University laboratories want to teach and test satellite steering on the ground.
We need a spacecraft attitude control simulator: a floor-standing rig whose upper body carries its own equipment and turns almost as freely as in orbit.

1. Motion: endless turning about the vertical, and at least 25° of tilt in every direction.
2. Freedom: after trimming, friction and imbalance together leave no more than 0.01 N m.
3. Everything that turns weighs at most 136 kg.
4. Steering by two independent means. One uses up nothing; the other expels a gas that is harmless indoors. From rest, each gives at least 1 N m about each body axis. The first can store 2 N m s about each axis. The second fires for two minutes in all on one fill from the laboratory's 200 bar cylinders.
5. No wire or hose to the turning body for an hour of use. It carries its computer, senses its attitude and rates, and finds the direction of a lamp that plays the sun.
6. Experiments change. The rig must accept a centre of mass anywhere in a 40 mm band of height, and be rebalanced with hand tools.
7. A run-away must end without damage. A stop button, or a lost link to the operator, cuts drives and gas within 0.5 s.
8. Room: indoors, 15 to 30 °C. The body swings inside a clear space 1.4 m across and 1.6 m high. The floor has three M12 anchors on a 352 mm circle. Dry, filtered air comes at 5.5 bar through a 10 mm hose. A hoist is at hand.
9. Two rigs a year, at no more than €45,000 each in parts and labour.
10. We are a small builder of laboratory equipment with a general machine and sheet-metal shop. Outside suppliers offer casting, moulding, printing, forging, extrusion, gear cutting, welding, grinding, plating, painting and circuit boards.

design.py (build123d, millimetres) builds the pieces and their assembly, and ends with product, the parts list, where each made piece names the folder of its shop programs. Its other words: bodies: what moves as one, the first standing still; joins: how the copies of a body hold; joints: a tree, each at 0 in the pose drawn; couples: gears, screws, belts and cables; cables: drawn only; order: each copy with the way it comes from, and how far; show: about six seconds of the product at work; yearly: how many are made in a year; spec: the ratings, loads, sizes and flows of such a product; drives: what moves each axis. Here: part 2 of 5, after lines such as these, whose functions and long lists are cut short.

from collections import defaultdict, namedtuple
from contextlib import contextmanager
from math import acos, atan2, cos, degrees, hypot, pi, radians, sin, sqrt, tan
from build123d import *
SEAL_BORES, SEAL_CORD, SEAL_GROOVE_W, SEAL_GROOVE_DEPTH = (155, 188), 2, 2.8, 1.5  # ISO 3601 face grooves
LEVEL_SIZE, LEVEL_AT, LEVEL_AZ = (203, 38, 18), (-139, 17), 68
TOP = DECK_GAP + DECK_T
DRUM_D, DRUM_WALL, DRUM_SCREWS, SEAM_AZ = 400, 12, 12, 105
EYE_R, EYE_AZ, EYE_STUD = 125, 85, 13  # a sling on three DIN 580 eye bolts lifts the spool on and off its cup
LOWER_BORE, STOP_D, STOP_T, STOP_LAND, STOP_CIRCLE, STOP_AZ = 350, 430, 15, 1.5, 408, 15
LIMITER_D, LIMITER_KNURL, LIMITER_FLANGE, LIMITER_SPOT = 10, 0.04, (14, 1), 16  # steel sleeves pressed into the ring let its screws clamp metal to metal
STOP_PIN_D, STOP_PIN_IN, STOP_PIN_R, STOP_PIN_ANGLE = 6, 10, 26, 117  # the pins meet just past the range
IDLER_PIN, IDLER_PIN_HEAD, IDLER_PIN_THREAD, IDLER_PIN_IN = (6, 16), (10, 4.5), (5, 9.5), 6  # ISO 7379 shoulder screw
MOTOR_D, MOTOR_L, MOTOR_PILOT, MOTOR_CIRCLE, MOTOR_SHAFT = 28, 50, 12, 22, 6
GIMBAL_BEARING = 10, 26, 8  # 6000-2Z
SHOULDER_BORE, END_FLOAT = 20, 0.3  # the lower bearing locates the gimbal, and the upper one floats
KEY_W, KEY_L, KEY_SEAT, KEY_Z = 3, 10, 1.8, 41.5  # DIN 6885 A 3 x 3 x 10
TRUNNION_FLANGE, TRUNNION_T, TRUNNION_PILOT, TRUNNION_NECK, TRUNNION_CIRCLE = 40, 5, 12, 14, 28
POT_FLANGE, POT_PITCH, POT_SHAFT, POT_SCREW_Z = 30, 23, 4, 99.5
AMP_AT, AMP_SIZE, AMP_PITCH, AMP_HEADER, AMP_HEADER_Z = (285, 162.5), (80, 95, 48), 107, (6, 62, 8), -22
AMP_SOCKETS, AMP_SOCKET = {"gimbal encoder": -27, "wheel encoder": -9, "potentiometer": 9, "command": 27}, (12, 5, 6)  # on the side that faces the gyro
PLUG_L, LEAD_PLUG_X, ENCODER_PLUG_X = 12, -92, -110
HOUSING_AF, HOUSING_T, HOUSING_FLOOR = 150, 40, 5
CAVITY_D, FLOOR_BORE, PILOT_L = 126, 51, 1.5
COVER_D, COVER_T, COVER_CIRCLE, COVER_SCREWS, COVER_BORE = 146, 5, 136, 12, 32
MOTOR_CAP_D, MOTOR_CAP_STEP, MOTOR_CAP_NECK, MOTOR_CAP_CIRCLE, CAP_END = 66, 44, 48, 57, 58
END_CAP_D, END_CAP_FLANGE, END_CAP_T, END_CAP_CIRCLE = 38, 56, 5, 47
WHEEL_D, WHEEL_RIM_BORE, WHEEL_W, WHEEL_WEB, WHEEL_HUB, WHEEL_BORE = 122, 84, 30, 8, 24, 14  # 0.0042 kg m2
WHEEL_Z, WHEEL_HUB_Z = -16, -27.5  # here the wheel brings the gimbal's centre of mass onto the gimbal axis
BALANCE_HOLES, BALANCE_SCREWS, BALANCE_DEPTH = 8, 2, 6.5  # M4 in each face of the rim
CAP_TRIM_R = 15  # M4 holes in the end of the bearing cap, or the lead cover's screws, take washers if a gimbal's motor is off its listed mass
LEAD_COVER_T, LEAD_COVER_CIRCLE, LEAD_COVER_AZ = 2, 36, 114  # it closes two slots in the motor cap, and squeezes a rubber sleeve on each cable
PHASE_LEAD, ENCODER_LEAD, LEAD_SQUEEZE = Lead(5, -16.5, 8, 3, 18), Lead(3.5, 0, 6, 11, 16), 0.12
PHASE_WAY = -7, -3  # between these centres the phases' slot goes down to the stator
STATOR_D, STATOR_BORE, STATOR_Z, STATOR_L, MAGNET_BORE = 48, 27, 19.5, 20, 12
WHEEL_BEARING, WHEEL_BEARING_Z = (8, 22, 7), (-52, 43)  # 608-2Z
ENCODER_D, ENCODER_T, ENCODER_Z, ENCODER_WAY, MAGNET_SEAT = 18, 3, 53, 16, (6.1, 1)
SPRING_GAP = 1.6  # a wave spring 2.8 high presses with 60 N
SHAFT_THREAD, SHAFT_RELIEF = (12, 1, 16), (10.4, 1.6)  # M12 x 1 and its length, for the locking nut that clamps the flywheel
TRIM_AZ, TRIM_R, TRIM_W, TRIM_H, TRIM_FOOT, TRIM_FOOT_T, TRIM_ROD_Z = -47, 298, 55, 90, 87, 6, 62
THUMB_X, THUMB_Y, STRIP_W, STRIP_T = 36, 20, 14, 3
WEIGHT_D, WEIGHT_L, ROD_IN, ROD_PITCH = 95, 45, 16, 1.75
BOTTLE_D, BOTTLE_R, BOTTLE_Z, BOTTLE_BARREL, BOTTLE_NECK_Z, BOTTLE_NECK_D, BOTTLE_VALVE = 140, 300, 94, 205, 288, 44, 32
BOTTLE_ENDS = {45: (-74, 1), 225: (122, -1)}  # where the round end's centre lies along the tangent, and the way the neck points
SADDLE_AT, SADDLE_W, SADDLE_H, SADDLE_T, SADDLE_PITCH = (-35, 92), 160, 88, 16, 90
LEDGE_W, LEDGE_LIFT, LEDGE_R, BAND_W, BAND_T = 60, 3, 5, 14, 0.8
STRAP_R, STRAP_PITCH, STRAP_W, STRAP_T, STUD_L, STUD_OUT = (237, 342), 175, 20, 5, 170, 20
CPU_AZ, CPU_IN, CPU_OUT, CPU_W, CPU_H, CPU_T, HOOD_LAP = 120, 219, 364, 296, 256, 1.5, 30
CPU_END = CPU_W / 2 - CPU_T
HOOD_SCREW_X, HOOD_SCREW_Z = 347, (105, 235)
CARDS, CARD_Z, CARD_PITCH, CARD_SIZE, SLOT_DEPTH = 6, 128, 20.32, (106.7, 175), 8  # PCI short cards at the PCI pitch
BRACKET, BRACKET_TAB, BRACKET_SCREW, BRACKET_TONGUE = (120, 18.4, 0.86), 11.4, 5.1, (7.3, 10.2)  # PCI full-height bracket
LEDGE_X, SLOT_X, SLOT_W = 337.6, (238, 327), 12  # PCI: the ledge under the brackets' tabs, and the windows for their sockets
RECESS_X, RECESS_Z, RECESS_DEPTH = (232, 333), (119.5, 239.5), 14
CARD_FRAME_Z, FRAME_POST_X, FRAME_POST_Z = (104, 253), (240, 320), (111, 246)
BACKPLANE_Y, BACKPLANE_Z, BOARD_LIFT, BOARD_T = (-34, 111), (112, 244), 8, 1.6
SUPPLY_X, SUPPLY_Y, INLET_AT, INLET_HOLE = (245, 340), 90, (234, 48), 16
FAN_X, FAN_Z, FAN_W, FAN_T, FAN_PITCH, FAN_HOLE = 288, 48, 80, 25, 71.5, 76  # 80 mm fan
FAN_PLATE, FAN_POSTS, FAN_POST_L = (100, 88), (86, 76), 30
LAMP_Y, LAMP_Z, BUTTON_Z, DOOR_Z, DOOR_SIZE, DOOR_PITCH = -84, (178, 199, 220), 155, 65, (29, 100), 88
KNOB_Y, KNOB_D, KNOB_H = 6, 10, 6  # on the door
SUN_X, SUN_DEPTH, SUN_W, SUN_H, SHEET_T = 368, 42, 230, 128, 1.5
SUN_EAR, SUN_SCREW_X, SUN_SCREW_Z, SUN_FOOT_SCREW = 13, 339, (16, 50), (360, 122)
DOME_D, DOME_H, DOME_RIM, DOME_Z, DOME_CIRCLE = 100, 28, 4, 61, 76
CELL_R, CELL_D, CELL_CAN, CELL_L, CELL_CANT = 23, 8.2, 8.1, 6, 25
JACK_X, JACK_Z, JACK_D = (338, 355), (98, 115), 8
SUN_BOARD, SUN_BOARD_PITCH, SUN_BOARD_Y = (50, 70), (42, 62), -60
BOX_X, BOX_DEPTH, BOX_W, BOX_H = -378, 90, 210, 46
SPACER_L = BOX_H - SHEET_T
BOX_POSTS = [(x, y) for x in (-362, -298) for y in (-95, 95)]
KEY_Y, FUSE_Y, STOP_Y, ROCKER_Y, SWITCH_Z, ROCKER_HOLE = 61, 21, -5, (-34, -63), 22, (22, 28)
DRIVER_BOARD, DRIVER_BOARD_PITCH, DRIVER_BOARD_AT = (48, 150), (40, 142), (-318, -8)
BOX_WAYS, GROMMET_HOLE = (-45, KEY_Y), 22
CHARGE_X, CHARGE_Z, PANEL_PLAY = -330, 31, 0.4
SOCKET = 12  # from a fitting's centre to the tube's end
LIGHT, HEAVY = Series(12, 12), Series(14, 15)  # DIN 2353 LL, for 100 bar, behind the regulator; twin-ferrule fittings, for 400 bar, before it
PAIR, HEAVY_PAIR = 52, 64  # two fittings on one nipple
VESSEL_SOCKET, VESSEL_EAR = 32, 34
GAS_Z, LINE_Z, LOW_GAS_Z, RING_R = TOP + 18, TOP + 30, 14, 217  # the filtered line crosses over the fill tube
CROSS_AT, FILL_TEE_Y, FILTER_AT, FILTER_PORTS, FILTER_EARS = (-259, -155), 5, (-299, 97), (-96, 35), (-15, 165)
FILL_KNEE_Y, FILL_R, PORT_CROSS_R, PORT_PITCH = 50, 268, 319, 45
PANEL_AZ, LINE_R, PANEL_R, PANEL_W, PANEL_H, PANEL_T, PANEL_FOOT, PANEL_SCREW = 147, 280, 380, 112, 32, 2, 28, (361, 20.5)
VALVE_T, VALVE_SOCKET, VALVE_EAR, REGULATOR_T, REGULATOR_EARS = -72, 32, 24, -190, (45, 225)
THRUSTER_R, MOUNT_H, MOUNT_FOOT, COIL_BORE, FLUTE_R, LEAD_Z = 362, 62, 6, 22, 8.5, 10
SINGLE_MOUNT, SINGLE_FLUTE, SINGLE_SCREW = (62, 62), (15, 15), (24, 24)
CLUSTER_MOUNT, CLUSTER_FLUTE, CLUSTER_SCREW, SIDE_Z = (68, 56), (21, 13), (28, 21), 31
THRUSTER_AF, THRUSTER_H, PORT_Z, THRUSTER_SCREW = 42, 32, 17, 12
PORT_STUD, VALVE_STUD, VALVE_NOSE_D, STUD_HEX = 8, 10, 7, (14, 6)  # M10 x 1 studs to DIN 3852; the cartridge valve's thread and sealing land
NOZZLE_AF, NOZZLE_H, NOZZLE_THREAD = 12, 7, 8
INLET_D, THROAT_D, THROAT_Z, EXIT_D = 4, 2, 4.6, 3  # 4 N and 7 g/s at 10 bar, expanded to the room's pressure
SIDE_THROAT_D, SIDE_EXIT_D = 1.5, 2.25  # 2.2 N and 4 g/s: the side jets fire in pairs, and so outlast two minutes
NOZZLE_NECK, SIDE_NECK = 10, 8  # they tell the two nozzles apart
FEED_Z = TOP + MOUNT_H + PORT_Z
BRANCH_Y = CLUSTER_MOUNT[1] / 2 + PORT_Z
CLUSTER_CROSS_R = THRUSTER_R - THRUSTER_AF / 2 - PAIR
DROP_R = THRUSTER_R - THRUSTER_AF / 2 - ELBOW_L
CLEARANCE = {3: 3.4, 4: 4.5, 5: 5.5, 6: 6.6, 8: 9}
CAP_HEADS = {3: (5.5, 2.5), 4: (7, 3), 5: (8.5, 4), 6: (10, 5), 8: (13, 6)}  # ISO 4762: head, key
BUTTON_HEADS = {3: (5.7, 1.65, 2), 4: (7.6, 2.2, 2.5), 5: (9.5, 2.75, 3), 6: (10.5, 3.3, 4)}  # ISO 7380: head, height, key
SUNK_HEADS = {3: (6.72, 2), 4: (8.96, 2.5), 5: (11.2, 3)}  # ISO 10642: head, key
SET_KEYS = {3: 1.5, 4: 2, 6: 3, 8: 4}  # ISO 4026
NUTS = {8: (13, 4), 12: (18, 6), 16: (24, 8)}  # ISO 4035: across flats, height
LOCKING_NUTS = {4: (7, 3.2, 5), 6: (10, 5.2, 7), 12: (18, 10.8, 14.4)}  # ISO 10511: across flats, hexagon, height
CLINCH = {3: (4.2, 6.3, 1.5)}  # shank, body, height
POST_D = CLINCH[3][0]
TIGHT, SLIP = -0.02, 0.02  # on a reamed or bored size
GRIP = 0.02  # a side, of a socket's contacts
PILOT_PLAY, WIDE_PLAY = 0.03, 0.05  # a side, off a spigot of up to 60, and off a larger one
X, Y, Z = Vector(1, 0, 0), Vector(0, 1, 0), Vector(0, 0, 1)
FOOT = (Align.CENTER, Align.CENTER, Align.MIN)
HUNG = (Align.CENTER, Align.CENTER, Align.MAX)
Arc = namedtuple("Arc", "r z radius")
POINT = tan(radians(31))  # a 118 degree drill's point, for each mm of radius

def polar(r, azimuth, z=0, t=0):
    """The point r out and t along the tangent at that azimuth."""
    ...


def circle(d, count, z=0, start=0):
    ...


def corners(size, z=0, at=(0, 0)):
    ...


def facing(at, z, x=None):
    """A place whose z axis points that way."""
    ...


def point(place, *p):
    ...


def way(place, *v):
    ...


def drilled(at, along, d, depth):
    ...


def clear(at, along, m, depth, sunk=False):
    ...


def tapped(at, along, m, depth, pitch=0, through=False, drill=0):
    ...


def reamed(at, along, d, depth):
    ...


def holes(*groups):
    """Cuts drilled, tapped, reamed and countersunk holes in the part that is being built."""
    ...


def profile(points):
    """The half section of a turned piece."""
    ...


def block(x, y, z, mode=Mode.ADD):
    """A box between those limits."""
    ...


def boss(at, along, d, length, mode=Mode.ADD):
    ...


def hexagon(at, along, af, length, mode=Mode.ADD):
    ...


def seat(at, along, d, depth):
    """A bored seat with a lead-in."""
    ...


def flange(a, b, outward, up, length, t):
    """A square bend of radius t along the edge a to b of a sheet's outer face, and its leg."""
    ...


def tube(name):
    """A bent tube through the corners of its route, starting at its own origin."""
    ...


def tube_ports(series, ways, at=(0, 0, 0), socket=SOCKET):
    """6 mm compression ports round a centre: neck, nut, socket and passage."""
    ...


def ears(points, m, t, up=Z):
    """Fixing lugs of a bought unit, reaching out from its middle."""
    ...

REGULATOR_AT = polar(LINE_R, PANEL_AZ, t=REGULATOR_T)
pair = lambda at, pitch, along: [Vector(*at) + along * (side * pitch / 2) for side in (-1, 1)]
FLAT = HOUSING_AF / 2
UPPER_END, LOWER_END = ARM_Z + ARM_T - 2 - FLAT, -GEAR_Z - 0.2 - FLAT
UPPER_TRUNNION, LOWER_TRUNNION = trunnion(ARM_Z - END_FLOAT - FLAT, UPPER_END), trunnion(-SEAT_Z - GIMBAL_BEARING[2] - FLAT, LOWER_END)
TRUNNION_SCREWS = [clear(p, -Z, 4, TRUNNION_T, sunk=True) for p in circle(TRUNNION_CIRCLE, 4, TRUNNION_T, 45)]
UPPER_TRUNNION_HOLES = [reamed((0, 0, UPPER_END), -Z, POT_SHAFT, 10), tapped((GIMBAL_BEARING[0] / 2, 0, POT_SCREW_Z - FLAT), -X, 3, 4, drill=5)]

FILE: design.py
LOWER_TRUNNION_HOLES = [tapped((0, 0, LOWER_END), -Z, 4, 9)]


def keyseat():
    with BuildSketch(Plane(origin=(GIMBAL_BEARING[0] / 2 - KEY_SEAT, 0, KEY_Z), x_dir=Z, z_dir=X)) as sketch:
        SlotOverall(KEY_L, KEY_W)
    return sketch.sketch


def make_upper_trunnion():
    with BuildPart() as part:
        revolve(profile(UPPER_TRUNNION), Axis.Z)
        holes(TRUNNION_SCREWS, UPPER_TRUNNION_HOLES)
    return part.part


def make_lower_trunnion():
    with BuildPart() as part:
        revolve(profile(LOWER_TRUNNION), Axis.Z)
        extrude(keyseat(), KEY_W, mode=Mode.SUBTRACT)
        holes(TRUNNION_SCREWS, LOWER_TRUNNION_HOLES)
    return part.part


FACE = HOUSING_T / 2
HOUSING_RIM = [tapped(p, Z, 3, 6.5) for p in circle(COVER_CIRCLE, COVER_SCREWS, -FACE, 15)]
HOUSING_CAP_SCREWS = [tapped(p, -Z, 3, HOUSING_FLOOR, through=True) for p in circle(MOTOR_CAP_CIRCLE, 4, FACE, 45)]
HOUSING_FLATS = [*(reamed((0, side * FLAT, 0), Y * -side, TRUNNION_PILOT, 4) for side in (-1, 1)),
                 *(tapped((p.X, side * FLAT, p.Y), Y * -side, 4, 8.3) for side in (-1, 1) for p in circle(TRUNNION_CIRCLE, 4, start=45)),
                 reamed((STOP_PIN_R, FLAT, 0), -Y, STOP_PIN_D + TIGHT, STOP_PIN_IN)]


def make_wheel_housing():
    with BuildPart() as part:
        with BuildSketch():
            RegularPolygon(FLAT, 8, major_radius=False, rotation=22.5)
        extrude(amount=FACE, both=True)
        seat((0, 0, -FACE), Z, CAVITY_D, HOUSING_T - HOUSING_FLOOR)
        seat((0, 0, FACE), -Z, FLOOR_BORE, HOUSING_FLOOR)
        holes(HOUSING_RIM, HOUSING_CAP_SCREWS, HOUSING_FLATS)
    return part.part


COVER_Z = -FACE - COVER_T
COVER = [(COVER_BORE / 2, COVER_Z, 0.3), (COVER_D / 2, COVER_Z, 0.5), (COVER_D / 2, -FACE), (CAVITY_D / 2 - WIDE_PLAY, -FACE), (CAVITY_D / 2 - WIDE_PLAY, PILOT_L - FACE, 0.3),
         (COVER_BORE / 2, PILOT_L - FACE, 0.3)]
COVER_RIM = [clear(p, Z, 3, COVER_T, sunk=True) for p in circle(COVER_CIRCLE, COVER_SCREWS, COVER_Z, 15)]
COVER_CAP_SCREWS = [tapped(p, Z, 3, COVER_T + PILOT_L, through=True) for p in circle(END_CAP_CIRCLE, 4, COVER_Z, 45)]


def make_wheel_cover():
    with BuildPart() as part:
        revolve(profile(COVER), Axis.Z)
        holes(COVER_RIM, COVER_CAP_SCREWS)
    return part.part


RACE_R, STATOR_END, MOTOR_BEARING_END = (WHEEL_BEARING[1] + SLIP) / 2, STATOR_Z + STATOR_L, WHEEL_BEARING_Z[1] + WHEEL_BEARING[2]
LEAD_COVER_Z = CAP_END - LEAD_COVER_T
MOTOR_CAP = [(STATOR_D / 2, FACE - PILOT_L, 0.3), (FLOOR_BORE / 2 - PILOT_PLAY, FACE - PILOT_L, 0.3), (FLOOR_BORE / 2 - PILOT_PLAY, FACE), (MOTOR_CAP_D / 2, FACE, 0.3), (MOTOR_CAP_D / 2, MOTOR_CAP_STEP, 0.5),
             (MOTOR_CAP_NECK / 2, MOTOR_CAP_STEP), (MOTOR_CAP_NECK / 2, LEAD_COVER_Z, 0.3), (ENCODER_D / 2, LEAD_COVER_Z), (ENCODER_D / 2, ENCODER_Z), (ENCODER_WAY / 2, ENCODER_Z), (ENCODER_WAY / 2, MOTOR_BEARING_END),
             (RACE_R, MOTOR_BEARING_END), (RACE_R, STATOR_END + 2, 0.5), (STATOR_D / 2 - 3, STATOR_END + 2), (STATOR_D / 2 - 3, STATOR_END), (STATOR_D / 2, STATOR_END)]
MOTOR_CAP_SCREWS = [clear(p, -Z, 3, MOTOR_CAP_STEP - FACE, sunk=True) for p in circle(MOTOR_CAP_CIRCLE, 4, MOTOR_CAP_STEP, 45)]
LEAD_COVER_SCREWS = [tapped(p, -Z, 3, 7) for p in circle(LEAD_COVER_CIRCLE, 3, LEAD_COVER_Z, LEAD_COVER_AZ)]
slot_depth = lambda lead: round(lead.sleeve * (1 - LEAD_SQUEEZE), 1)
lead_z = lambda lead: LEAD_COVER_Z - slot_depth(lead) / 2
LEAD_SLOTS = [(PHASE_LEAD, PHASE_WAY[0], MOTOR_CAP_NECK / 2, slot_depth(PHASE_LEAD)), (ENCODER_LEAD, 0, MOTOR_CAP_NECK / 2 + 2, slot_depth(ENCODER_LEAD)),
              (PHASE_LEAD, *PHASE_WAY, LEAD_COVER_Z - STATOR_END - 2)]  # between two centres along y, and how deep


def lead_slot(lead, start, end):
    with BuildSketch(Plane.XY.offset(LEAD_COVER_Z)) as sketch:
        SlotCenterPoint((lead.x, (start + end) / 2), (lead.x, end), lead.sleeve)
    return sketch.sketch


def make_motor_cap():
    with BuildPart() as part:
        revolve(profile(MOTOR_CAP), Axis.Z)
        for *slot, depth in LEAD_SLOTS:
            extrude(lead_slot(*slot), -depth, mode=Mode.SUBTRACT)
        holes(MOTOR_CAP_SCREWS, LEAD_COVER_SCREWS)
    return part.part


def make_lead_cover():
    with BuildPart() as part:
        with BuildSketch():
            Circle(MOTOR_CAP_NECK / 2)
            with PolarLocations(LEAD_COVER_CIRCLE / 2, len(LEAD_COVER_SCREWS), LEAD_COVER_AZ):
                Circle(CLEARANCE[3] / 2, mode=Mode.SUBTRACT)
        extrude(amount=LEAD_COVER_T)
    return part.part


SPRING_Z, SPRING_ROOM = WHEEL_BEARING_Z[0] - SPRING_GAP, 10
BEARING_CAP = [(0, -CAP_END), (END_CAP_D / 2, -CAP_END, 1), (END_CAP_D / 2, COVER_Z - END_CAP_T), (END_CAP_FLANGE / 2, COVER_Z - END_CAP_T, 0.5), (END_CAP_FLANGE / 2, COVER_Z),
               (COVER_BORE / 2 - PILOT_PLAY, COVER_Z), (COVER_BORE / 2 - PILOT_PLAY, COVER_Z + 3, 0.3), (WHEEL_HUB / 2 + 1.5, COVER_Z + 3, 0.3), (WHEEL_HUB / 2 + 1.5, WHEEL_BEARING_Z[0] + 8),
               (RACE_R, WHEEL_BEARING_Z[0] + 8, 0.5), (RACE_R, SPRING_Z), (SPRING_ROOM / 2, SPRING_Z), (SPRING_ROOM / 2, SPRING_Z - 1), (0, SPRING_Z - 1)]
BEARING_CAP_SCREWS = [clear(p, Z, 3, END_CAP_T, sunk=True) for p in circle(END_CAP_CIRCLE, 4, COVER_Z - END_CAP_T, 45)]
BEARING_CAP_TRIMS = [tapped((0, side * CAP_TRIM_R, -CAP_END), Z, 4, 8) for side in (-1, 1)]


def make_bearing_cap():
    with BuildPart() as part:
        revolve(profile(BEARING_CAP), Axis.Z)
        holes(BEARING_CAP_SCREWS, BEARING_CAP_TRIMS)
    return part.part


WEB_Z = WHEEL_Z + WHEEL_WEB
flywheel_outline = lambda bore: [(bore / 2, WHEEL_HUB_Z, 0.3), (WHEEL_HUB / 2, WHEEL_HUB_Z, 0.5), (WHEEL_HUB / 2, WHEEL_Z), (WHEEL_D / 2, WHEEL_Z, 0.5), (WHEEL_D / 2, WHEEL_Z + WHEEL_W, 0.5),
                                 (WHEEL_RIM_BORE / 2, WHEEL_Z + WHEEL_W, 0.5), (WHEEL_RIM_BORE / 2, WEB_Z, 2), (bore / 2, WEB_Z, 0.5)]
SEAT_START, SHAFT_END = WHEEL_HUB_Z + 1, MOTOR_BEARING_END + MAGNET_SEAT[1]
SHAFT_SEATS = [(WHEEL_BEARING[0] + 0.005, WHEEL_BEARING_Z[0], WHEEL_BEARING_Z[0] + WHEEL_BEARING[2]), (WHEEL_BORE + 0.015, SEAT_START, WEB_Z),
               (WHEEL_BEARING[0] + 0.005, WHEEL_BEARING_Z[1], SHAFT_END)]  # ground to k5 and m5: diameter, from, to


def shaft_outline(stock=0):
    (journal, a, b), (hub, c, d), (_, e, f) = ((size / 2 + stock, start, end) for size, start, end in SHAFT_SEATS)
    shank, screw, collar, tip = MAGNET_BORE / 2 - 0.025, SHAFT_THREAD[0] / 2, 9, c - SHAFT_THREAD[2]
    return [(0, a), (journal, a, 0.5), (journal, b), (SHAFT_RELIEF[0] / 2, b), (SHAFT_RELIEF[0] / 2, tip), (screw, tip, 0.35), (screw, c), (hub, c, 0.5), (hub, d), (collar, d, 0.3),
            (collar, STATOR_Z, 0.3), (shank, STATOR_Z), (shank, e, 0.3), (journal, e), (journal, f, 0.5), (0, f)]


RIM_FACES = [[tapped(p, along, 4, BALANCE_DEPTH) for p in circle((WHEEL_D + WHEEL_RIM_BORE) / 2, BALANCE_HOLES, z)] for z, along in ((WHEEL_Z, Z), (WHEEL_Z + WHEEL_W, -Z))]


def make_flywheel():
    with BuildPart() as part:
        revolve(profile(flywheel_outline(WHEEL_BORE)), Axis.Z)
        holes(*RIM_FACES)
    return part.part


def make_wheel_shaft():
    with BuildPart() as part:
        revolve(profile(shaft_outline()), Axis.Z)
        with BuildSketch(Plane.XY.offset(SEAT_START)):
            Circle(WHEEL_BORE / 2)
            Circle(SHAFT_RELIEF[0] / 2, mode=Mode.SUBTRACT)
        extrude(amount=-SHAFT_RELIEF[1], mode=Mode.SUBTRACT)
        boss((0, 0, SHAFT_END), -Z, *MAGNET_SEAT, Mode.SUBTRACT)
    return part.part


# ================================================================ trim weights, saddles and battery straps
TRIM_RODS = {name: tapped(at, along, 12, ROD_IN + 2.7, drill=ROD_IN + 5.5) for name, at, along in (
    ("radial", (TRIM_W / 2, 0, TRIM_ROD_Z), -X), ("tangential", (0, -TRIM_W / 2, TRIM_ROD_Z), Y), ("upright", (0, 0, TRIM_H), -Z))}
TRIM_FOOT_HOLES = [clear(p, Z, 5, TRIM_FOOT_T) for p in corners((2 * THUMB_X, 2 * THUMB_Y))]


def make_trim_block():
    with BuildPart() as part:
        Box(TRIM_FOOT, TRIM_W, TRIM_FOOT_T, align=FOOT)
        Box(TRIM_W, TRIM_W, TRIM_H, align=FOOT)
        holes(TRIM_RODS.values(), TRIM_FOOT_HOLES)
    return part.part


def make_clamp_strip():
    with BuildPart() as part:
        with BuildSketch():
            SlotCenterToCenter(2 * THUMB_Y, STRIP_W, rotation=90)
            with GridLocations(1, 2 * THUMB_Y, 1, 2):
                Circle(CLEARANCE[5] / 2, mode=Mode.SUBTRACT)
        extrude(amount=STRIP_T)
    return part.part


WEIGHT = [(6, 0, 0.5), (WEIGHT_D / 2, 0, 1), (WEIGHT_D / 2, WEIGHT_L, 1), (6, WEIGHT_L, 0.5)]  # M12 through


def make_trim_weight():
    with BuildPart() as part:
        revolve(profile(WEIGHT), Axis.Z)
    return part.part


SADDLE_HOLES = [tapped((side * SADDLE_PITCH / 2, 0, SADDLE_T / 2), Y, 5, 17) for side in (-1, 1)]


def make_saddle():
    with BuildPart() as part:
        block((-SADDLE_W / 2, SADDLE_W / 2), (0, SADDLE_H), (0, SADDLE_T))
        with BuildSketch(Plane.XY.offset(SADDLE_T)):  # the band clamp passes under this ledge
            with Locations((0, LEDGE_LIFT)):
                RectangleRounded(LEDGE_W, SADDLE_H / 2, LEDGE_R, align=(Align.CENTER, Align.MIN))
        extrude(amount=SADDLE_T)
        boss((0, BOTTLE_Z, 0), Z, BOTTLE_D, 2 * SADDLE_T, Mode.SUBTRACT)
        holes(SADDLE_HOLES)
    return part.part


def make_battery_strap():
    with BuildPart() as part:
        with BuildSketch():
            RectangleRounded(STRAP_W, STRAP_PITCH + STRAP_W, 2)
            with GridLocations(1, STRAP_PITCH, 1, 2):
                Circle(CLEARANCE[6] / 2, mode=Mode.SUBTRACT)
        extrude(amount=STRAP_T)
    return part.part


# ================================================================ sheet metal cases
CARD_ZS = [CARD_Z + k * CARD_PITCH for k in range(CARDS)]
FAN_SCREWS = [Vector(p.X, CPU_END, p.Y) for p in corners((FAN_PITCH, FAN_PITCH), at=(FAN_X, FAN_Z))]
FAN_POST_AT = [Vector(p.X, CPU_END, p.Y) for p in corners(FAN_POSTS, at=(FAN_X, FAN_Z))]
HOOD_SCREWS = [(Vector(HOOD_SCREW_X, side * CPU_END, z), Y * side) for side in (-1, 1) for z in HOOD_SCREW_Z]
BACKPLANE_POSTS = [Vector(CPU_IN, y, z) for y in BACKPLANE_Y for z in BACKPLANE_Z]
DOOR_SCREWS = [Vector(CPU_OUT, LAMP_Y, DOOR_Z + side * DOOR_PITCH / 2) for side in (-1, 1)]
BRACKET_Y = CPU_END - RECESS_DEPTH - CPU_T  # the face that the cards' brackets lie on
FRAME_POSTS = [Vector(x, CPU_END, z) for x in FRAME_POST_X for z in FRAME_POST_Z]
LEDGE_SCREWS = [tapped((LEDGE_X, BRACKET_Y + BRACKET_SCREW, z), -X, 3, CPU_T, through=True) for z in CARD_ZS]


def make_computer_chassis():
    t, depth = CPU_T, CPU_OUT - CPU_IN - 2 * CPU_T - 0.3
    x, y, z0, z1 = CPU_IN, CPU_END - 2 * t, 2 * t, CPU_H - t
    with BuildPart() as part:
        block((x, x + t), (-y, y), (z0, z1))
        flange((x, -y, z0), (x, y, z0), -Z, X, depth, t)
        for side in (-1, 1):
            flange((x, side * y, z0), (x, side * y, z1), Y * side, X, depth, t)
        with BuildSketch(Plane.YZ.offset(x)):  # slots for the brackets' tongues
            with Locations([(BRACKET_Y - BRACKET[2] / 2, z) for z in CARD_ZS]):
                Rectangle(t, BRACKET_TONGUE[1] + 1)
        extrude(amount=t, mode=Mode.SUBTRACT)
        with BuildSketch(Plane.XZ.offset(-CPU_END)):  # the cards' recess, the fan's opening and the supply's inlet
            with Locations((sum(RECESS_X) / 2, sum(RECESS_Z) / 2)):
                RectangleRounded(RECESS_X[1] - RECESS_X[0], RECESS_Z[1] - RECESS_Z[0], 2)
            with Locations((FAN_X, FAN_Z)):
                Circle(FAN_HOLE / 2)
            with Locations(INLET_AT):
                Circle(INLET_HOLE / 2)
        extrude(amount=t, mode=Mode.SUBTRACT)
        with BuildSketch(Plane.XZ.offset(CPU_END)):  # air outlet
            with Locations((sum(SLOT_X) / 2, sum(CARD_ZS) / CARDS)), GridLocations(1, 10, 1, 10):
                SlotOverall(SLOT_X[1] - SLOT_X[0], 5)
        extrude(amount=-t, mode=Mode.SUBTRACT)
        for at, along, d in (*((p, -Y, CLEARANCE[4]) for p in FAN_SCREWS), *((p, -Y, POST_D) for p in FAN_POST_AT + FRAME_POSTS), *((p, -w, POST_D) for p, w in HOOD_SCREWS),
                             *((p, X, POST_D) for p in BACKPLANE_POSTS), *(((r, side * SUPPLY_Y, 0), Z, CLEARANCE[4]) for r in SUPPLY_X for side in (-1, 1))):
            boss(at, along, d, t, Mode.SUBTRACT)
    return part.part


def folded_card_frame():
    t = CPU_T
    x0, x1, y, (z0, z1) = CPU_IN + 2 * t, LEDGE_X - 2 * t, BRACKET_Y, CARD_FRAME_Z
    with BuildPart() as part:
        block((x0, x1), (y, y + t), (z0, z1))
        flange((x1, y, z0), (x1, y, z1), X, Y, RECESS_DEPTH - 0.5, t)
        flange((x0, y, z0), (x1, y, z0), -Z, Y, RECESS_DEPTH - 0.5, t)
        with BuildSketch(Plane.XZ.offset(-y)):
            with Locations([(sum(SLOT_X) / 2, z) for z in CARD_ZS]):
                RectangleRounded(SLOT_X[1] - SLOT_X[0], SLOT_W, 1)
            with Locations([(p.X, p.Z) for p in FRAME_POSTS]):
                Circle(CLEARANCE[3] / 2)
        extrude(amount=-t, mode=Mode.SUBTRACT)
    return part.part


def make_card_frame():
    with BuildPart() as part:
        add(folded_card_frame())
        holes(LEDGE_SCREWS)
    return part.part


def make_computer_hood():
    t = CPU_T
    x, y, z = CPU_OUT, CPU_W / 2 - 2 * t, CPU_H - 2 * t
    with BuildPart() as part:
        block((x - t, x), (-y, y), (0.5, z))
        flange((x, -y, z), (x, y, z), Z, -X, CPU_OUT - CPU_IN, t)
        for side in (-1, 1):
            flange((x, side * y, 0.5), (x, side * y, z), Y * side, -X, HOOD_LAP, t)
        for at, along, d in (*((p, w, CLEARANCE[3]) for p, w in HOOD_SCREWS), *(((x, LAMP_Y, h), -X, 5.3) for h in LAMP_Z), ((x, LAMP_Y, BUTTON_Z), -X, 8 + PANEL_PLAY),
                             *((p, -X, POST_D) for p in DOOR_SCREWS)):
            boss(at, along, d, t, Mode.SUBTRACT)
        with BuildSketch(Plane.YZ.offset(x)):  # to the flash card
            with Locations((LAMP_Y, DOOR_Z)):
                RectangleRounded(DOOR_SIZE[0] - 8, DOOR_PITCH - 16, 2)
        extrude(amount=-t, mode=Mode.SUBTRACT)
    return part.part


def make_drive_door():
    with BuildPart() as part:
        with BuildSketch():
            RectangleRounded(*DOOR_SIZE, 2)
            with GridLocations(1, DOOR_PITCH, 1, 2):
                Circle(CLEARANCE[3] / 2, mode=Mode.SUBTRACT)
            with Locations((KNOB_Y, 0)):
                Circle(POST_D / 2, mode=Mode.SUBTRACT)
        extrude(amount=CPU_T)
    return part.part


def make_fan_plate():
    with BuildPart() as part:
        with BuildSketch():
            RectangleRounded(*FAN_PLATE, 2)
            with GridLocations(*FAN_POSTS, 2, 2):
                Circle(CLEARANCE[3] / 2, mode=Mode.SUBTRACT)
        extrude(amount=CPU_T)
    return part.part


SUN_BACK, SUN_TAB = SUN_X - SUN_DEPTH, SUN_W / 2 - SHEET_T
SUN_SCREWS = [(Vector(SUN_SCREW_X, side * SUN_TAB, z), Y * side) for side in (-1, 1) for z in SUN_SCREW_Z]
SUN_POSTS = [Vector(SUN_BACK, p.X, p.Y) for p in corners(SUN_BOARD_PITCH, at=(SUN_BOARD_Y, DOME_Z))]
DOME_SCREWS = circle(DOME_CIRCLE, 4, start=45)
DOME_PLACE = facing((SUN_X, 0, DOME_Z), X, Y)
SUN_BOARD_PLACE = facing((SUN_BACK + BOARD_LIFT, SUN_BOARD_Y, DOME_Z), X, Y)
SUN_WAY = Vector(SUN_BACK, 45, 40)


def make_sun_sensor_base():
    t = SHEET_T
    x, y, tab_end, ear = SUN_BACK + 2 * t, SUN_TAB - 2 * t, SUN_SCREW_X + 10, SUN_W / 2 + SUN_EAR
    with BuildPart() as part:
        block((x, SUN_X), (-y, y), (0, t))
        block((tab_end + 2 * t, SUN_X), (-ear, ear), (0, t))
        flange((x, -y, 0), (x, y, 0), -X, Z, SUN_H - t, t)
        for side in (-1, 1):
            flange((x, side * y, 0), (tab_end, side * y, 0), Y * side, Z, SUN_SCREW_Z[1] + 10, t)
            boss((SUN_FOOT_SCREW[0], side * SUN_FOOT_SCREW[1], 0), Z, CLEARANCE[4], t, Mode.SUBTRACT)
        for p, w in (*SUN_SCREWS, *((p, -X) for p in SUN_POSTS)):
            boss(p, -w, POST_D, t, Mode.SUBTRACT)
        boss(SUN_WAY, X, GROMMET_HOLE, t, Mode.SUBTRACT)
    return part.part


def make_sun_sensor_cover():
    t = SHEET_T
    x, y, z = SUN_X, SUN_W / 2 - 2 * t, SUN_H - 2 * t
    with BuildPart() as part:
        block((x - t, x), (-y, y), (t, z))
        flange((x, -y, z), (x, y, z), Z, -X, SUN_DEPTH, t)
        for side in (-1, 1):
            flange((x, side * y, t), (x, side * y, z), Y * side, -X, SUN_DEPTH, t)
        for at, along, d in (*((p, w, CLEARANCE[3]) for p, w in SUN_SCREWS), *((point(DOME_PLACE, p), -X, CLEARANCE[4]) for p in DOME_SCREWS),
                             ((x, 0, DOME_Z), -X, 40), *(((a, -SUN_W / 2, b), Y, JACK_D + PANEL_PLAY) for a in JACK_X for b in JACK_Z)):
            boss(at, along, d, t, Mode.SUBTRACT)
    return part.part


DOME_R = ((DOME_D / 2) ** 2 + (DOME_H - DOME_RIM) ** 2) / (2 * (DOME_H - DOME_RIM))
DOME = [(0, 0), (DOME_D / 2, 0), (DOME_D / 2, DOME_RIM), Arc(0, DOME_H, -DOME_R)]
CELLS = [(polar(CELL_R, a, DOME_H - DOME_R + sqrt(DOME_R ** 2 - CELL_R ** 2)), polar(sin(radians(CELL_CANT)), a, cos(radians(CELL_CANT)))) for a in (0, 90, 180, 270)]
DOME_HOLES = [*(drilled(p, -w, CELL_D, CELL_L + 1) for p, w in CELLS), *(drilled(p, -w, 3, DOME_H) for p, w in CELLS), *(tapped(p, Z, 4, 7.5) for p in DOME_SCREWS)]


def make_sensor_dome():
    with BuildPart() as part:
        revolve(profile(DOME), Axis.Z)
        holes(DOME_HOLES)
    return part.part


DRIVER_POSTS = corners(DRIVER_BOARD_PITCH, at=DRIVER_BOARD_AT) + pair(DRIVER_BOARD_AT, DRIVER_BOARD_PITCH[0], X)


def make_switch_box():
    t = SHEET_T
    x0, x1, y = BOX_X + 2 * t, BOX_X + BOX_DEPTH - 2 * t, BOX_W / 2 - 2 * t
    with BuildPart() as part:
        block((x0, x1), (-y, y), (0, t))
        for a, b, outward in (((x0, -y), (x0, y), -X), ((x1, -y), (x1, y), X), ((x0, -y), (x1, -y), -Y), ((x0, y), (x1, y), Y)):
            flange(a, b, outward, Z, BOX_H - 0.5, t)
        with BuildSketch(Plane.YZ.offset(BOX_X)):
            for across, d in ((KEY_Y, 16), (FUSE_Y, 12), (STOP_Y, 12)):
                with Locations((across, SWITCH_Z)):
                    Circle((d + PANEL_PLAY) / 2)
            with Locations([(across, SWITCH_Z) for across in ROCKER_Y]):
                Rectangle(*ROCKER_HOLE)
        extrude(amount=t, mode=Mode.SUBTRACT)
        for at, along, d in (*((p, Z, CLEARANCE[4]) for p in BOX_POSTS), *((p, Z, POST_D) for p in DRIVER_POSTS),
                             *(((BOX_X + BOX_DEPTH, across, SWITCH_Z + 4), -X, GROMMET_HOLE) for across in BOX_WAYS), ((CHARGE_X, -BOX_W / 2, CHARGE_Z), Y, 12 + PANEL_PLAY)):
            boss(at, along, d, t, Mode.SUBTRACT)
    return part.part


def make_port_bracket():
    t = PANEL_T
    with BuildPart() as part:
        block((-PANEL_FOOT, -2 * t), (-PANEL_W / 2, PANEL_W / 2), (0, t))
        flange((-2 * t, -PANEL_W / 2, 0), (-2 * t, PANEL_W / 2, 0), X, Z, PANEL_H, t)
        for y in (-PORT_PITCH, 0, PORT_PITCH):
            boss((0, y, GAS_Z - TOP), -X, 12.5, t, Mode.SUBTRACT)
        for side in (-1, 1):
            boss((PANEL_SCREW[0] - PANEL_R, side * PANEL_SCREW[1], 0), Z, CLEARANCE[4], t, Mode.SUBTRACT)
    return part.part


def bare_board(size, pitch, rows=2):
    with BuildPart() as part:
        with BuildSketch():
            Rectangle(*size)
            with GridLocations(pitch[0], pitch[1] / (rows - 1), 2, rows):
                Circle(1.6, mode=Mode.SUBTRACT)
        extrude(amount=BOARD_T)
    return part.part


def make_valve_driver_board():
    return bare_board(DRIVER_BOARD, DRIVER_BOARD_PITCH, rows=3)


def make_sun_sensor_board():
    return bare_board(SUN_BOARD, SUN_BOARD_PITCH)


# ================================================================ thrusters
THRUSTER_SCREWS = [Vector(side * THRUSTER_SCREW, side * THRUSTER_SCREW) for side in (-1, 1)]
UP_THRUSTER = Pos(0, 0, MOUNT_H)
SIDE_THRUSTERS = [facing((0, side * CLUSTER_MOUNT[1] / 2, SIDE_Z), Y * side, -Z) for side in (-1, 1)]
thruster_taps = lambda place: [tapped(point(place, p), way(place, -Z), 4, 11.2) for p in THRUSTER_SCREWS]
mount_feet = lambda screw: [clear(p, Z, 4, MOUNT_FOOT) for p in corners([2 * v for v in screw])]
lead_hole = lambda size: drilled((size[0] / 2, 0, LEAD_Z), -X, 7, size[0] / 2 - COIL_BORE / 2 + 1)
SINGLE_MOUNT_SIDES = [lead_hole(SINGLE_MOUNT)]
CLUSTER_MOUNT_SIDES = [lead_hole(CLUSTER_MOUNT), drilled((0, -CLUSTER_MOUNT[1] / 2, SIDE_Z), Y, COIL_BORE, CLUSTER_MOUNT[1]), *(h for p in SIDE_THRUSTERS for h in thruster_taps(p))]


def thruster_mount(size, flute, screw, sides):
    with BuildPart() as part:
        Box(*size, MOUNT_H, align=FOOT)
        with BuildSketch(Plane.XY.offset(MOUNT_FOOT)):  # flutes down to the screws
            with GridLocations(2 * flute[0] + 40, 2 * flute[1] + 40, 2, 2):
                RectangleRounded(40, 40, FLUTE_R)
        extrude(amount=MOUNT_H, mode=Mode.SUBTRACT)
        boss((0, 0, 0), Z, COIL_BORE, MOUNT_H, Mode.SUBTRACT)
        holes(thruster_taps(UP_THRUSTER), mount_feet(screw), sides)
    return part.part


def make_single_mount():
    return thruster_mount(SINGLE_MOUNT, SINGLE_FLUTE, SINGLE_SCREW, SINGLE_MOUNT_SIDES)


def make_cluster_mount():
    return thruster_mount(CLUSTER_MOUNT, CLUSTER_FLUTE, CLUSTER_SCREW, CLUSTER_MOUNT_SIDES)


PORT_WAYS = -X, X, -Y  # inlet, and two spare ports with plugs

THRUSTER_UNDERSIDE = [tapped((0, 0, 0), Z, 12, VALVE_STUD + 1.5, pitch=1, drill=PORT_Z + 1.5), reamed((0, 0, 0), Z, VALVE_NOSE_D, THRUSTER_H + 1)._replace(sink=0),
                      *(clear(p, Z, 4, THRUSTER_H) for p in THRUSTER_SCREWS)]
THRUSTER_OUTLET = [tapped((0, 0, THRUSTER_H), -Z, 8, NOZZLE_THREAD + 1, pitch=1, drill=NOZZLE_THREAD + 1.1)]  # into the reamed bore
THRUSTER_PORTS = [h for w in PORT_WAYS for at in [w * THRUSTER_AF / 2 + Z * PORT_Z] for h in (tapped(at, -w, 10, PORT_STUD + 1.5, pitch=1), drilled(at, -w, 4, THRUSTER_AF / 2 - 4))]


def make_thruster_body():
    with BuildPart() as part:
        with BuildSketch():
            RegularPolygon(THRUSTER_AF / 2, 8, major_radius=False, rotation=22.5)
        extrude(amount=THRUSTER_H)
        holes(THRUSTER_UNDERSIDE, THRUSTER_OUTLET, THRUSTER_PORTS)
    return part.part


NOZZLE_HEX, NOZZLE_RELIEF = 4, (3.2, 1.6)
nozzle_outline = lambda throat, mouth, neck: [
    (INLET_D / 2, -NOZZLE_THREAD), (4, -NOZZLE_THREAD, 0.7), (4, -NOZZLE_RELIEF[1]), (NOZZLE_RELIEF[0], -NOZZLE_RELIEF[1]), (NOZZLE_RELIEF[0], 0), (7, 0), (7, NOZZLE_HEX),
    (neck / 2, NOZZLE_HEX), (neck / 2, NOZZLE_H), (mouth / 2, NOZZLE_H), (throat / 2, NOZZLE_H - (mouth - throat) / 2 / tan(radians(30))), (throat / 2, THROAT_Z),
    (INLET_D / 2, THROAT_Z - POINT * (INLET_D - throat) / 2)]  # M8 x 1


def turned_nozzle(throat, mouth, neck):
    with BuildPart() as part:
        revolve(profile(nozzle_outline(throat, mouth, neck)), Axis.Z)
        with BuildSketch(Plane.XY.offset(-NOZZLE_THREAD)):
            RegularPolygon(NOZZLE_AF / 2, 6, major_radius=False)
        extrude(amount=NOZZLE_THREAD + NOZZLE_H, mode=Mode.INTERSECT)
    return part.part


def make_nozzle():
    return turned_nozzle(THROAT_D, EXIT_D, NOZZLE_NECK)


def make_side_nozzle():
    return turned_nozzle(SIDE_THROAT_D, SIDE_EXIT_D, SIDE_NECK)


# ================================================================ gas tubes: their corners on the spool
def route(*points, start=SOCKET, end=SOCKET):
    """From one fitting's centre to the next, shortened to the sockets."""
    p = [Vector(q) for q in points]
    return [p[0] + (p[1] - p[0]).normalized() * start, *p[1:-1], p[-1] + (p[-2] - p[-1]).normalized() * end]


on_line = lambda r, t, z=GAS_Z: polar(r, PANEL_AZ, z, t)
neck = lambda a: polar(BOTTLE_R, a, BOTTLE_Z, BOTTLE_ENDS[a][0] + BOTTLE_ENDS[a][1] * (BOTTLE_NECK_Z + BOTTLE_VALVE))
at_height = lambda p, z: Vector(p.X, p.Y, z)
LOW_TEE, CROSS, FILTER = at_height(neck(225), LOW_GAS_Z), Vector(*CROSS_AT, GAS_Z), Vector(*FILTER_AT, GAS_Z)
FILL_TEE, PORT_CROSS, FILTERED = Vector(CROSS.X, FILL_TEE_Y, GAS_Z), on_line(PORT_CROSS_R, 0), at_height(FILTER, LINE_Z)
BEHIND_CPU = (DRUM_D / 2 + CPU_IN) / 2
RISER_FOOT, GAUGE_KNEE, GAUGE_TOP = Vector(-380, -148, 40), Vector(-186, -119, TOP + 47), Vector(-229, -68, TOP + 106)
LOOP_R, LOOP_T, LOOP_GAUGE_T, LOOP_RISE, LOOP_STEM = 322, -258, -122, 35, 36
FILTER_IN, FILTER_OUT = (polar(1, a) for a in FILTER_PORTS)
OUTLET, SUPPLY_Y_AT = polar(-1, PANEL_AZ), RING_R + PAIR
RING_CORNER = RING_R * tan(radians(22.5))
ROUTES = {
    "Nipple": route((0, 0, 0), (0, 0, PAIR)),
    "Drop tube": route(LOW_TEE, neck(225)),
    "Link tube": route(LOW_TEE, (LOW_TEE.X, 5, LOW_GAS_Z), polar(BEHIND_CPU, CPU_AZ, LOW_GAS_Z, 185), polar(BEHIND_CPU, CPU_AZ, LOW_GAS_Z, -175), at_height(neck(45), LOW_GAS_Z), neck(45)),
    "Riser tube": route(LOW_TEE, LOW_TEE - Y * 42, RISER_FOOT, (RISER_FOOT.X, CROSS.Y, GAS_Z), CROSS),
    "Gauge tube": route(CROSS, CROSS + X * 47, GAUGE_KNEE, GAUGE_TOP, end=0),
    "Main tube": route(CROSS, FILL_TEE),
    "Fill tube": route(FILL_TEE, (FILL_TEE.X, FILL_KNEE_Y, GAS_Z), on_line(FILL_R, 0), PORT_CROSS),
    "Port nipple": route((0, 0, 0), (HEAVY_PAIR, 0, 0)),
    "Port tube": route((0, 0, 0), (0, PORT_PITCH, 0), (HEAVY_PAIR, PORT_PITCH, 0)),
    "Filter feed": route(FILL_TEE, FILTER + FILTER_IN * ((FILL_TEE.Y - FILTER.Y) / FILTER_IN.Y), FILTER, end=VESSEL_SOCKET),
    "Filter tube": route(FILTERED, FILTERED + FILTER_OUT * ((LINE_R + FILTER.dot(OUTLET)) / -FILTER_OUT.dot(OUTLET)), on_line(LINE_R, VALVE_T, LINE_Z), start=VESSEL_SOCKET, end=VALVE_SOCKET),
    "Valve tube": route(on_line(LINE_R, VALVE_T, LINE_Z), on_line(LINE_R, REGULATOR_T, LINE_Z), start=VALVE_SOCKET, end=VESSEL_SOCKET),
    "Gauge loop": route(*(on_line(r, t, LINE_Z) for r, t in ((LINE_R, REGULATOR_T), (LINE_R, LOOP_T), (LOOP_R, LOOP_T), (LOOP_R, LOOP_GAUGE_T))),
                        on_line(LOOP_R + LOOP_STEM * cos(radians(LOOP_RISE)), LOOP_GAUGE_T, LINE_Z + LOOP_STEM * sin(radians(LOOP_RISE))), start=VESSEL_SOCKET, end=0),
    "Supply tube": route(on_line(LINE_R, REGULATOR_T), on_line(LINE_R, REGULATOR_T) + OUTLET * ((SUPPLY_Y_AT - REGULATOR_AT.Y) / OUTLET.Y), (0, SUPPLY_Y_AT, GAS_Z), start=VESSEL_SOCKET),
    "Ring tube": route((RING_R, 0, GAS_Z), (RING_R, RING_CORNER, GAS_Z), (RING_CORNER, RING_R, GAS_Z), (0, RING_R, GAS_Z)),
    "Cluster feed": route((RING_R, 0, GAS_Z), (RING_R, 0, FEED_Z), (CLUSTER_CROSS_R, 0, FEED_Z)),
    "Branch tube": route((0, 0, 0), (0, BRANCH_Y, 0), (THRUSTER_R - CLUSTER_CROSS_R, BRANCH_Y, 0)),
    "Long feed": route((RING_R, 0, GAS_Z), (DROP_R, 0, GAS_Z), (DROP_R, 0, FEED_Z)),
    "Short feed": route((SUPPLY_Y_AT, 0, GAS_Z), (DROP_R, 0, GAS_Z), (DROP_R, 0, FEED_Z)),
}


def make_nipple():
    return tube("Nipple")


def make_drop_tube():
    return tube("Drop tube")


def make_link_tube():
    return tube("Link tube")


def make_riser_tube():
    return tube("Riser tube")


def make_gauge_tube():
    return tube("Gauge tube")


def make_main_tube():
    return tube("Main tube")


def make_fill_tube():
    return tube("Fill tube")


def make_port_nipple():
    return tube("Port nipple")


def make_filter_feed():
    return tube("Filter feed")


def make_filter_tube():
    return tube("Filter tube")


def make_port_tube():
    return tube("Port tube")


def make_valve_tube():
    return tube("Valve tube")


def make_gauge_loop():
    return tube("Gauge loop")


def make_supply_tube():
    return tube("Supply tube")


def make_ring_tube():
    return tube("Ring tube")


def make_cluster_feed():
    return tube("Cluster feed")


def make_branch_tube():
    return tube("Branch tube")


def make_long_feed():
    return tube("Long feed")


def make_short_feed():
    return tube("Short feed")


# ================================================================ standard parts
def make_screw(standard, m, length):
    tip = [(0, -length), (m / 2, -length, min(0.12 * m, 0.6))]
    if standard == "ISO4762":
        (d, key), top = CAP_HEADS[m], m
        head = [(m / 2, 0), (d / 2, 0), (d / 2, top, 0.07 * m), (0, top)]
    elif standard == "ISO7380":
        d, top, key = BUTTON_HEADS[m]
        head = [(m / 2, 0), (d / 2, 0), (d / 2, 0.15 * top), Arc(0.62 * key, top, -0.6 * d), (0, top)]
    elif standard == "ISO10642":
        (d, key), top = SUNK_HEADS[m], 0
        head = [(m / 2, (m - d) / 2), (d / 2, 0), (0, 0)]
    else:
        key, top, head = SET_KEYS[m], 0, [(m / 2, 0), (0, 0)]
    with BuildPart() as part:
        revolve(profile(tip + head), Axis.Z)
        hexagon((0, 0, top), -Z, key, 0.42 * m, Mode.SUBTRACT)
    return part.part


def make_shoulder_screw():
    (d, length), (head, height), (m, end) = IDLER_PIN, IDLER_PIN_HEAD, IDLER_PIN_THREAD
    r = d / 2 - 0.01
    with BuildPart() as part:
        revolve(profile([(0, -length - end), (m / 2, -length - end, 0.6), (m / 2, -length), (r, -length), (r, 0), (head / 2, 0), (head / 2, height, 0.4), (0, height)]), Axis.Z)
        hexagon((0, 0, height), -Z, 3, 2.5, Mode.SUBTRACT)
    return part.part


def make_eye_bolt():
    with BuildPart() as part:
        revolve(profile([(0, -EYE_STUD), (4, -EYE_STUD, 0.6), (4, 0), (10, 0), (10, 6, 2), (0, 6)]), Axis.Z)
        with Locations(facing((0, 0, 18.5), Y)):
            Torus(14, 4)
    return part.part


def make_nut(m):
    with BuildPart() as part:
        hexagon((0, 0, 0), Z, *NUTS[m])
        boss((0, 0, 0), Z, m, NUTS[m][1], Mode.SUBTRACT)
    return part.part


def make_round(*points):
    with BuildPart() as part:
        revolve(profile(list(points)), Axis.Z)
    return part.part


def make_ring(bore, d, length):
    return make_round((bore / 2, 0), (d / 2, 0), (d / 2, length), (bore / 2, length))


def make_ring_limiter():
    bore, body, flange, t = CLEARANCE[5] / 2, LIMITER_D / 2 + LIMITER_KNURL, LIMITER_FLANGE[0] / 2, LIMITER_FLANGE[1]
    return make_round((bore, 0), (flange, 0), (flange, t), (body, t), (body, STOP_T - 3), (LIMITER_D / 2 - LIMITER_KNURL, STOP_T), (bore, STOP_T))


def make_dowel(d, length):
    edge = 0.1 * min(d, length)
    return make_round((0, 0), (d / 2, 0, edge), (d / 2, length, edge), (0, length))


def make_rod(d, length):
    return make_round((0, -length), (d / 2, -length, 0.6), (d / 2, 0, 0.6), (0, 0))


def make_clinch_nut(m):
    shank, d, h = CLINCH[m]
    return make_round((m / 2, -0.9), (shank / 2, -0.9), (shank / 2, 0), (d / 2, 0), (d / 2, h), (m / 2, h))


def make_race(size, outer):
    bore, d, width = size
    r = (bore + 0.32 * (d - bore)) / 2 + 0.02 * outer
    track = [(r, width), (r, 0.7 * width), (r + 1, width / 2), (r, 0.3 * width), (r, 0)]
    side = (d if outer else bore) / 2
    return make_round((side, 0), (side, width), *track)


def make_preload_spring():
    inner, outer, t, height = 8.1, 10.9, 0.3, SPRING_GAP + 0.2  # drawn 0.2 into the bearing
    wave = lambda r: Edge.make_spline([polar(r, a, (height - t) * sin(radians(1.5 * a)) ** 2) for a in range(0, 351, 10)])
    with BuildPart() as part:
        add(Solid.extrude(Face.make_surface_from_curves(wave(inner), wave(outer)), Z * t))
    return part.part


def make_locking_nut(m):
    af, body, height = LOCKING_NUTS[m]
    with BuildPart() as part:
        hexagon((0, 0, 0), Z, af, body)
        revolve(profile([(0, 0), (0.47 * af, 0), (0.47 * af, height, 0.1 * m), (0, height)]), Axis.Z)
        boss((0, 0, 0), Z, m, height, Mode.SUBTRACT)
    return part.part


def make_lamp():
    with BuildPart() as part:
        revolve(profile([(0, 0), (2.9, 0), (2.9, 1), (2.5, 1), (2.5, 6.1), Arc(0, 8.6, -2.5)]), Axis.Z)
        with GridLocations(2.5, 1, 2, 1):
            Box(0.5, 0.5, 4, align=HUNG)
    return part.part


def make_o_ring(bore):
    with BuildPart() as part:
        Torus((bore + SEAL_CORD) / 2, SEAL_CORD / 2)
    return part.part


def make_grommet(hole, t):
    r = hole / 2
    return make_round((r - 2.5, -1.5), (r + 1.5, -1.5), (r + 1.5, 0), (r, 0), (r, t), (r + 1.5, t), (r + 1.5, t + 1.5), (r - 2.5, t + 1.5))


def make_bush(hole, t):
    r, under = hole / 2 - 0.1, -t - 0.3
    with BuildPart() as part:
        revolve(profile([(r - 1.2, under - 2), (r - 0.4, under - 2), (r + 0.6, under), (r, under), (r, 0), (r + 2, 0), (r + 2, 1.5), (r - 1.2, 1.5, 1)]), Axis.Z)
        with Locations((0, 0, -1)), PolarLocations(0, 2, 45, 180):  # slits between the four barbed legs
            Box(hole + 2, hole / 4, t + 2, align=HUNG, mode=Mode.SUBTRACT)
    return part.part


def make_cable_tie(width, height, mount=True):
    """A tie round a loom of that section, on its adhesive mount or free."""
    with BuildPart() as part:
        if mount:
            block((-width / 2, width / 2 + 10), (-7, 7), (0, 1))
        with BuildSketch(Plane.XZ):
            with Locations((0, 1 + height / 2)):
                RectangleRounded(width + 1.6, height + 1.6, 3.3)
                RectangleRounded(width, height, 2.5, mode=Mode.SUBTRACT)
        extrude(amount=1.8, both=True)
        block((width / 2, width / 2 + 5), (-3, 3), (0, 5))
    return part.part


def make_key():
    with BuildPart() as part:
        with BuildSketch():
            SlotOverall(KEY_L - 0.1, KEY_W)
        extrude(amount=KEY_W)
    return part.part


def make_thumb_screw():
    with BuildPart() as part:
        revolve(profile([(0, -16), (2.5, -16, 0.5), (2.5, 0), (5, 0), (5, 2), (7.5, 2), (7.5, 11, 1.5), (0, 11)]), Axis.Z)
        with Locations((0, 0, 2)), PolarLocations(8, 8):
            Cylinder(1.3, 9, align=FOOT, mode=Mode.SUBTRACT)
    return part.part


def make_spacer():
    with BuildPart() as part:
        hexagon((0, 0, 0), -Z, 7, SPACER_L)
        boss((0, 0, 0), Z, 4, 8)
        boss((0, 0, -SPACER_L), Z, 4, 10, Mode.SUBTRACT)
    return part.part


def make_level():
    length, width, height = LEVEL_SIZE
    with BuildPart() as part:
        with BuildSketch():
            RectangleRounded(length, width, 8)
        extrude(amount=height)
        with BuildSketch(Plane.XY.offset(height)):
            RectangleRounded(length - 8, width - 8, 5)
        extrude(amount=-1, mode=Mode.SUBTRACT)
        with BuildSketch():
            with GridLocations(52, 1, 3, 1):
                RectangleRounded(34, 24, 4)
        extrude(amount=height, mode=Mode.SUBTRACT)
    return part.part


def make_vial():
    with BuildPart() as part:
        with BuildSketch(Plane.XY.offset(1)):
            RectangleRounded(34, 24, 4)
            Circle(9, mode=Mode.SUBTRACT)
        extrude(amount=LEVEL_SIZE[2] - 2)
        boss((-10, 0, LEVEL_SIZE[2] / 2 + 2), X, 8, 20)
    return part.part


# ================================================================ bought units of the gyros
MOTOR_TAPS = circle(MOTOR_CIRCLE, 3)


def make_gimbal_motor():
    with BuildPart() as part:
        r, pilot = MOTOR_D / 2, MOTOR_PILOT / 2 - 0.02
        revolve(profile([(MOTOR_SHAFT / 2 + 0.05, -2), (pilot, -2, 0.3), (pilot, 0), (r, 0, 0.3), (r, 27), (r - 0.6, 27), (r - 0.6, 28), (r, 28), (r, MOTOR_L, 1), (0, MOTOR_L),
                         (0, 8), (MOTOR_SHAFT / 2 + 0.05, 8)]), Axis.Z)
        for p in MOTOR_TAPS:
            boss(p, Z, 3, 6, Mode.SUBTRACT)
    return part.part


def make_gimbal_motor_shaft():
    with BuildPart() as part:
        revolve(profile([(0, -19.5), (MOTOR_SHAFT / 2 - 0.01, -19.5, 0.4), (MOTOR_SHAFT / 2 - 0.01, 7.95), (0, 7.95)]), Axis.Z)
        block((-4, -2.5), (-4, 4), (-20, -6), Mode.SUBTRACT)
    return part.part


def make_potentiometer():
    with BuildPart() as part:
        with BuildSketch():
            RectangleRounded(POT_FLANGE, POT_FLANGE, 4)
            with GridLocations(POT_PITCH, POT_PITCH, 2, 2):
                Circle(CLEARANCE[3] / 2, mode=Mode.SUBTRACT)
        extrude(amount=4)
        revolve(profile([(0, -1.5), (SHOULDER_BORE / 2 - 0.03, -1.5, 0.3), (SHOULDER_BORE / 2 - 0.03, 2), (11, 2), (11, 17, 1), (0, 17)]), Axis.Z)
        boss((0, 0, -1.5), Z, POT_SHAFT + 0.08, 10, Mode.SUBTRACT)
        for y in (-4, 0, 4):
            boss((-9, y, 12), -X, 1.5, 6)
    return part.part


def make_potentiometer_shaft():
    with BuildPart() as part:
        boss((0, 0, -10), Z, POT_SHAFT - 0.02, 18.45)
    return part.part


def make_plug(length, width):
    """A keyed plug and its socket, mated."""
    with BuildPart() as part:
        Box(length, width, 8, align=FOOT)
        block((-0.4, 0.4), (-width, width), (7.4, 8), Mode.SUBTRACT)
        block((1, length / 2 - 1), (-2, 2), (8, 9.2))
    return part.part


def make_amplifier():
    a, b, h = AMP_SIZE
    with BuildPart() as part:
        Box(a, b, h, align=HUNG)
        with Locations((0, 0, -h)), GridLocations(8, 1, 9, 1):
            Box(4, b, 7, align=FOOT, mode=Mode.SUBTRACT)
        with Locations((a / 2 - AMP_HEADER[0] / 2, 0, AMP_HEADER_Z)):
            Box(*AMP_HEADER, mode=Mode.SUBTRACT)
        with Locations([(x, (AMP_SOCKET[1] - b) / 2, AMP_HEADER_Z) for x in AMP_SOCKETS.values()]):
            Box(*AMP_SOCKET, mode=Mode.SUBTRACT)
        ears(pair((0, 0), AMP_PITCH, Y), 5, 3, -Z)
    return part.part


def make_signal_plug():
    width, depth, height = AMP_SOCKET
    with BuildPart() as part:
        block((-width / 2 - 1, width / 2 + 1), (-PLUG_L, 0), (-height / 2 - 1, height / 2 + 1))
        block((-width / 2, width / 2), (0, depth), (-height / 2 - GRIP, height / 2 + GRIP))
        block((-2, 2), (2 - PLUG_L, -1), (-height / 2 - 2.5, 0))  # catch
    return part.part


def make_terminal_plug():
    with BuildPart() as part:
        Box(8, AMP_HEADER[1], 14, align=(Align.MIN, Align.CENTER, Align.CENTER))
        Box(*AMP_HEADER[:2], AMP_HEADER[2] + 2 * GRIP, align=(Align.MAX, Align.CENTER, Align.CENTER))
        with BuildSketch(Plane.YZ.offset(8)):
            with GridLocations(5, 1, 12, 1):
                Rectangle(3, 4)
        extrude(amount=-3, mode=Mode.SUBTRACT)
    return part.part


# ================================================================ bought units of the gas system
def make_bottle():
    r, n, wall, end = BOTTLE_D / 2, BOTTLE_NECK_D / 2, 7, BOTTLE_NECK_Z
    return make_round((0, -r), Arc(r, 0, -r), (r, BOTTLE_BARREL), Arc(n, end - 22, -62), (n, end, 2), (9, end), (9, end - 28), Arc(r - wall, BOTTLE_BARREL, 58),
                      (r - wall, 0), Arc(0, wall - r, r - wall))


def make_bottle_valve():
    with BuildPart() as part:
        revolve(profile([(0, -24), (9, -24, 1), (9, 0), (BOTTLE_NECK_D / 2, 0), (BOTTLE_NECK_D / 2, 5, 1), (0, 5)]), Axis.Z)
        hexagon((0, 0, 5), Z, 22, 10)
        boss((0, 0, 15), Z, 16, BOTTLE_VALVE - 7)
        hexagon((0, 0, BOTTLE_VALVE + 8), Z, 11, 4)  # burst disc
        tube_ports(HEAVY, [X], (0, 0, BOTTLE_VALVE))
        boss((0, 0, -24), Z, 4, BOTTLE_VALVE + 24, Mode.SUBTRACT)
    return part.part


def band_outline(grow):
    r, corner = BOTTLE_D / 2 + grow, LEDGE_R + grow
    low, high = Vector(LEDGE_W / 2 - LEDGE_R, LEDGE_LIFT + LEDGE_R), Vector(0, BOTTLE_Z)
    span = low - high
    normal = polar(1, degrees(atan2(span.Y, span.X) + acos((r - corner) / span.length)))
    with BuildSketch() as sketch:
        with BuildLine():
            Line((0, low.Y - corner), low - Y * corner)
            RadiusArc(low - Y * corner, low + normal * corner, -corner)
            Line(low + normal * corner, high + normal * r)
            ThreePointArc(high + normal * r, high + X * r, high + Y * r)
            mirror(about=Plane.YZ)
        make_face()
    return sketch.sketch


def make_band_clamp():
    x = BOTTLE_D / 2
    with BuildPart() as part:
        extrude(band_outline(BAND_T), BAND_W / 2, both=True)
        boss((x + 6, BOTTLE_Z - 22, 0), Y, 5, 68)  # T-bolt, its nut and two trunnions
        hexagon((x + 6, BOTTLE_Z + 22, 0), Y, 9, 8)
        for y in (-18, 16):
            boss((x + 3, BOTTLE_Z + y, -BAND_W / 2), Z, 13, BAND_W)
        extrude(band_outline(0), BAND_W, both=True, mode=Mode.SUBTRACT)
    return part.part


def make_fitting(series, *ways):
    with BuildPart() as part:
        Box(series.af, series.af, series.af)
        tube_ports(series, ways)
    return part.part
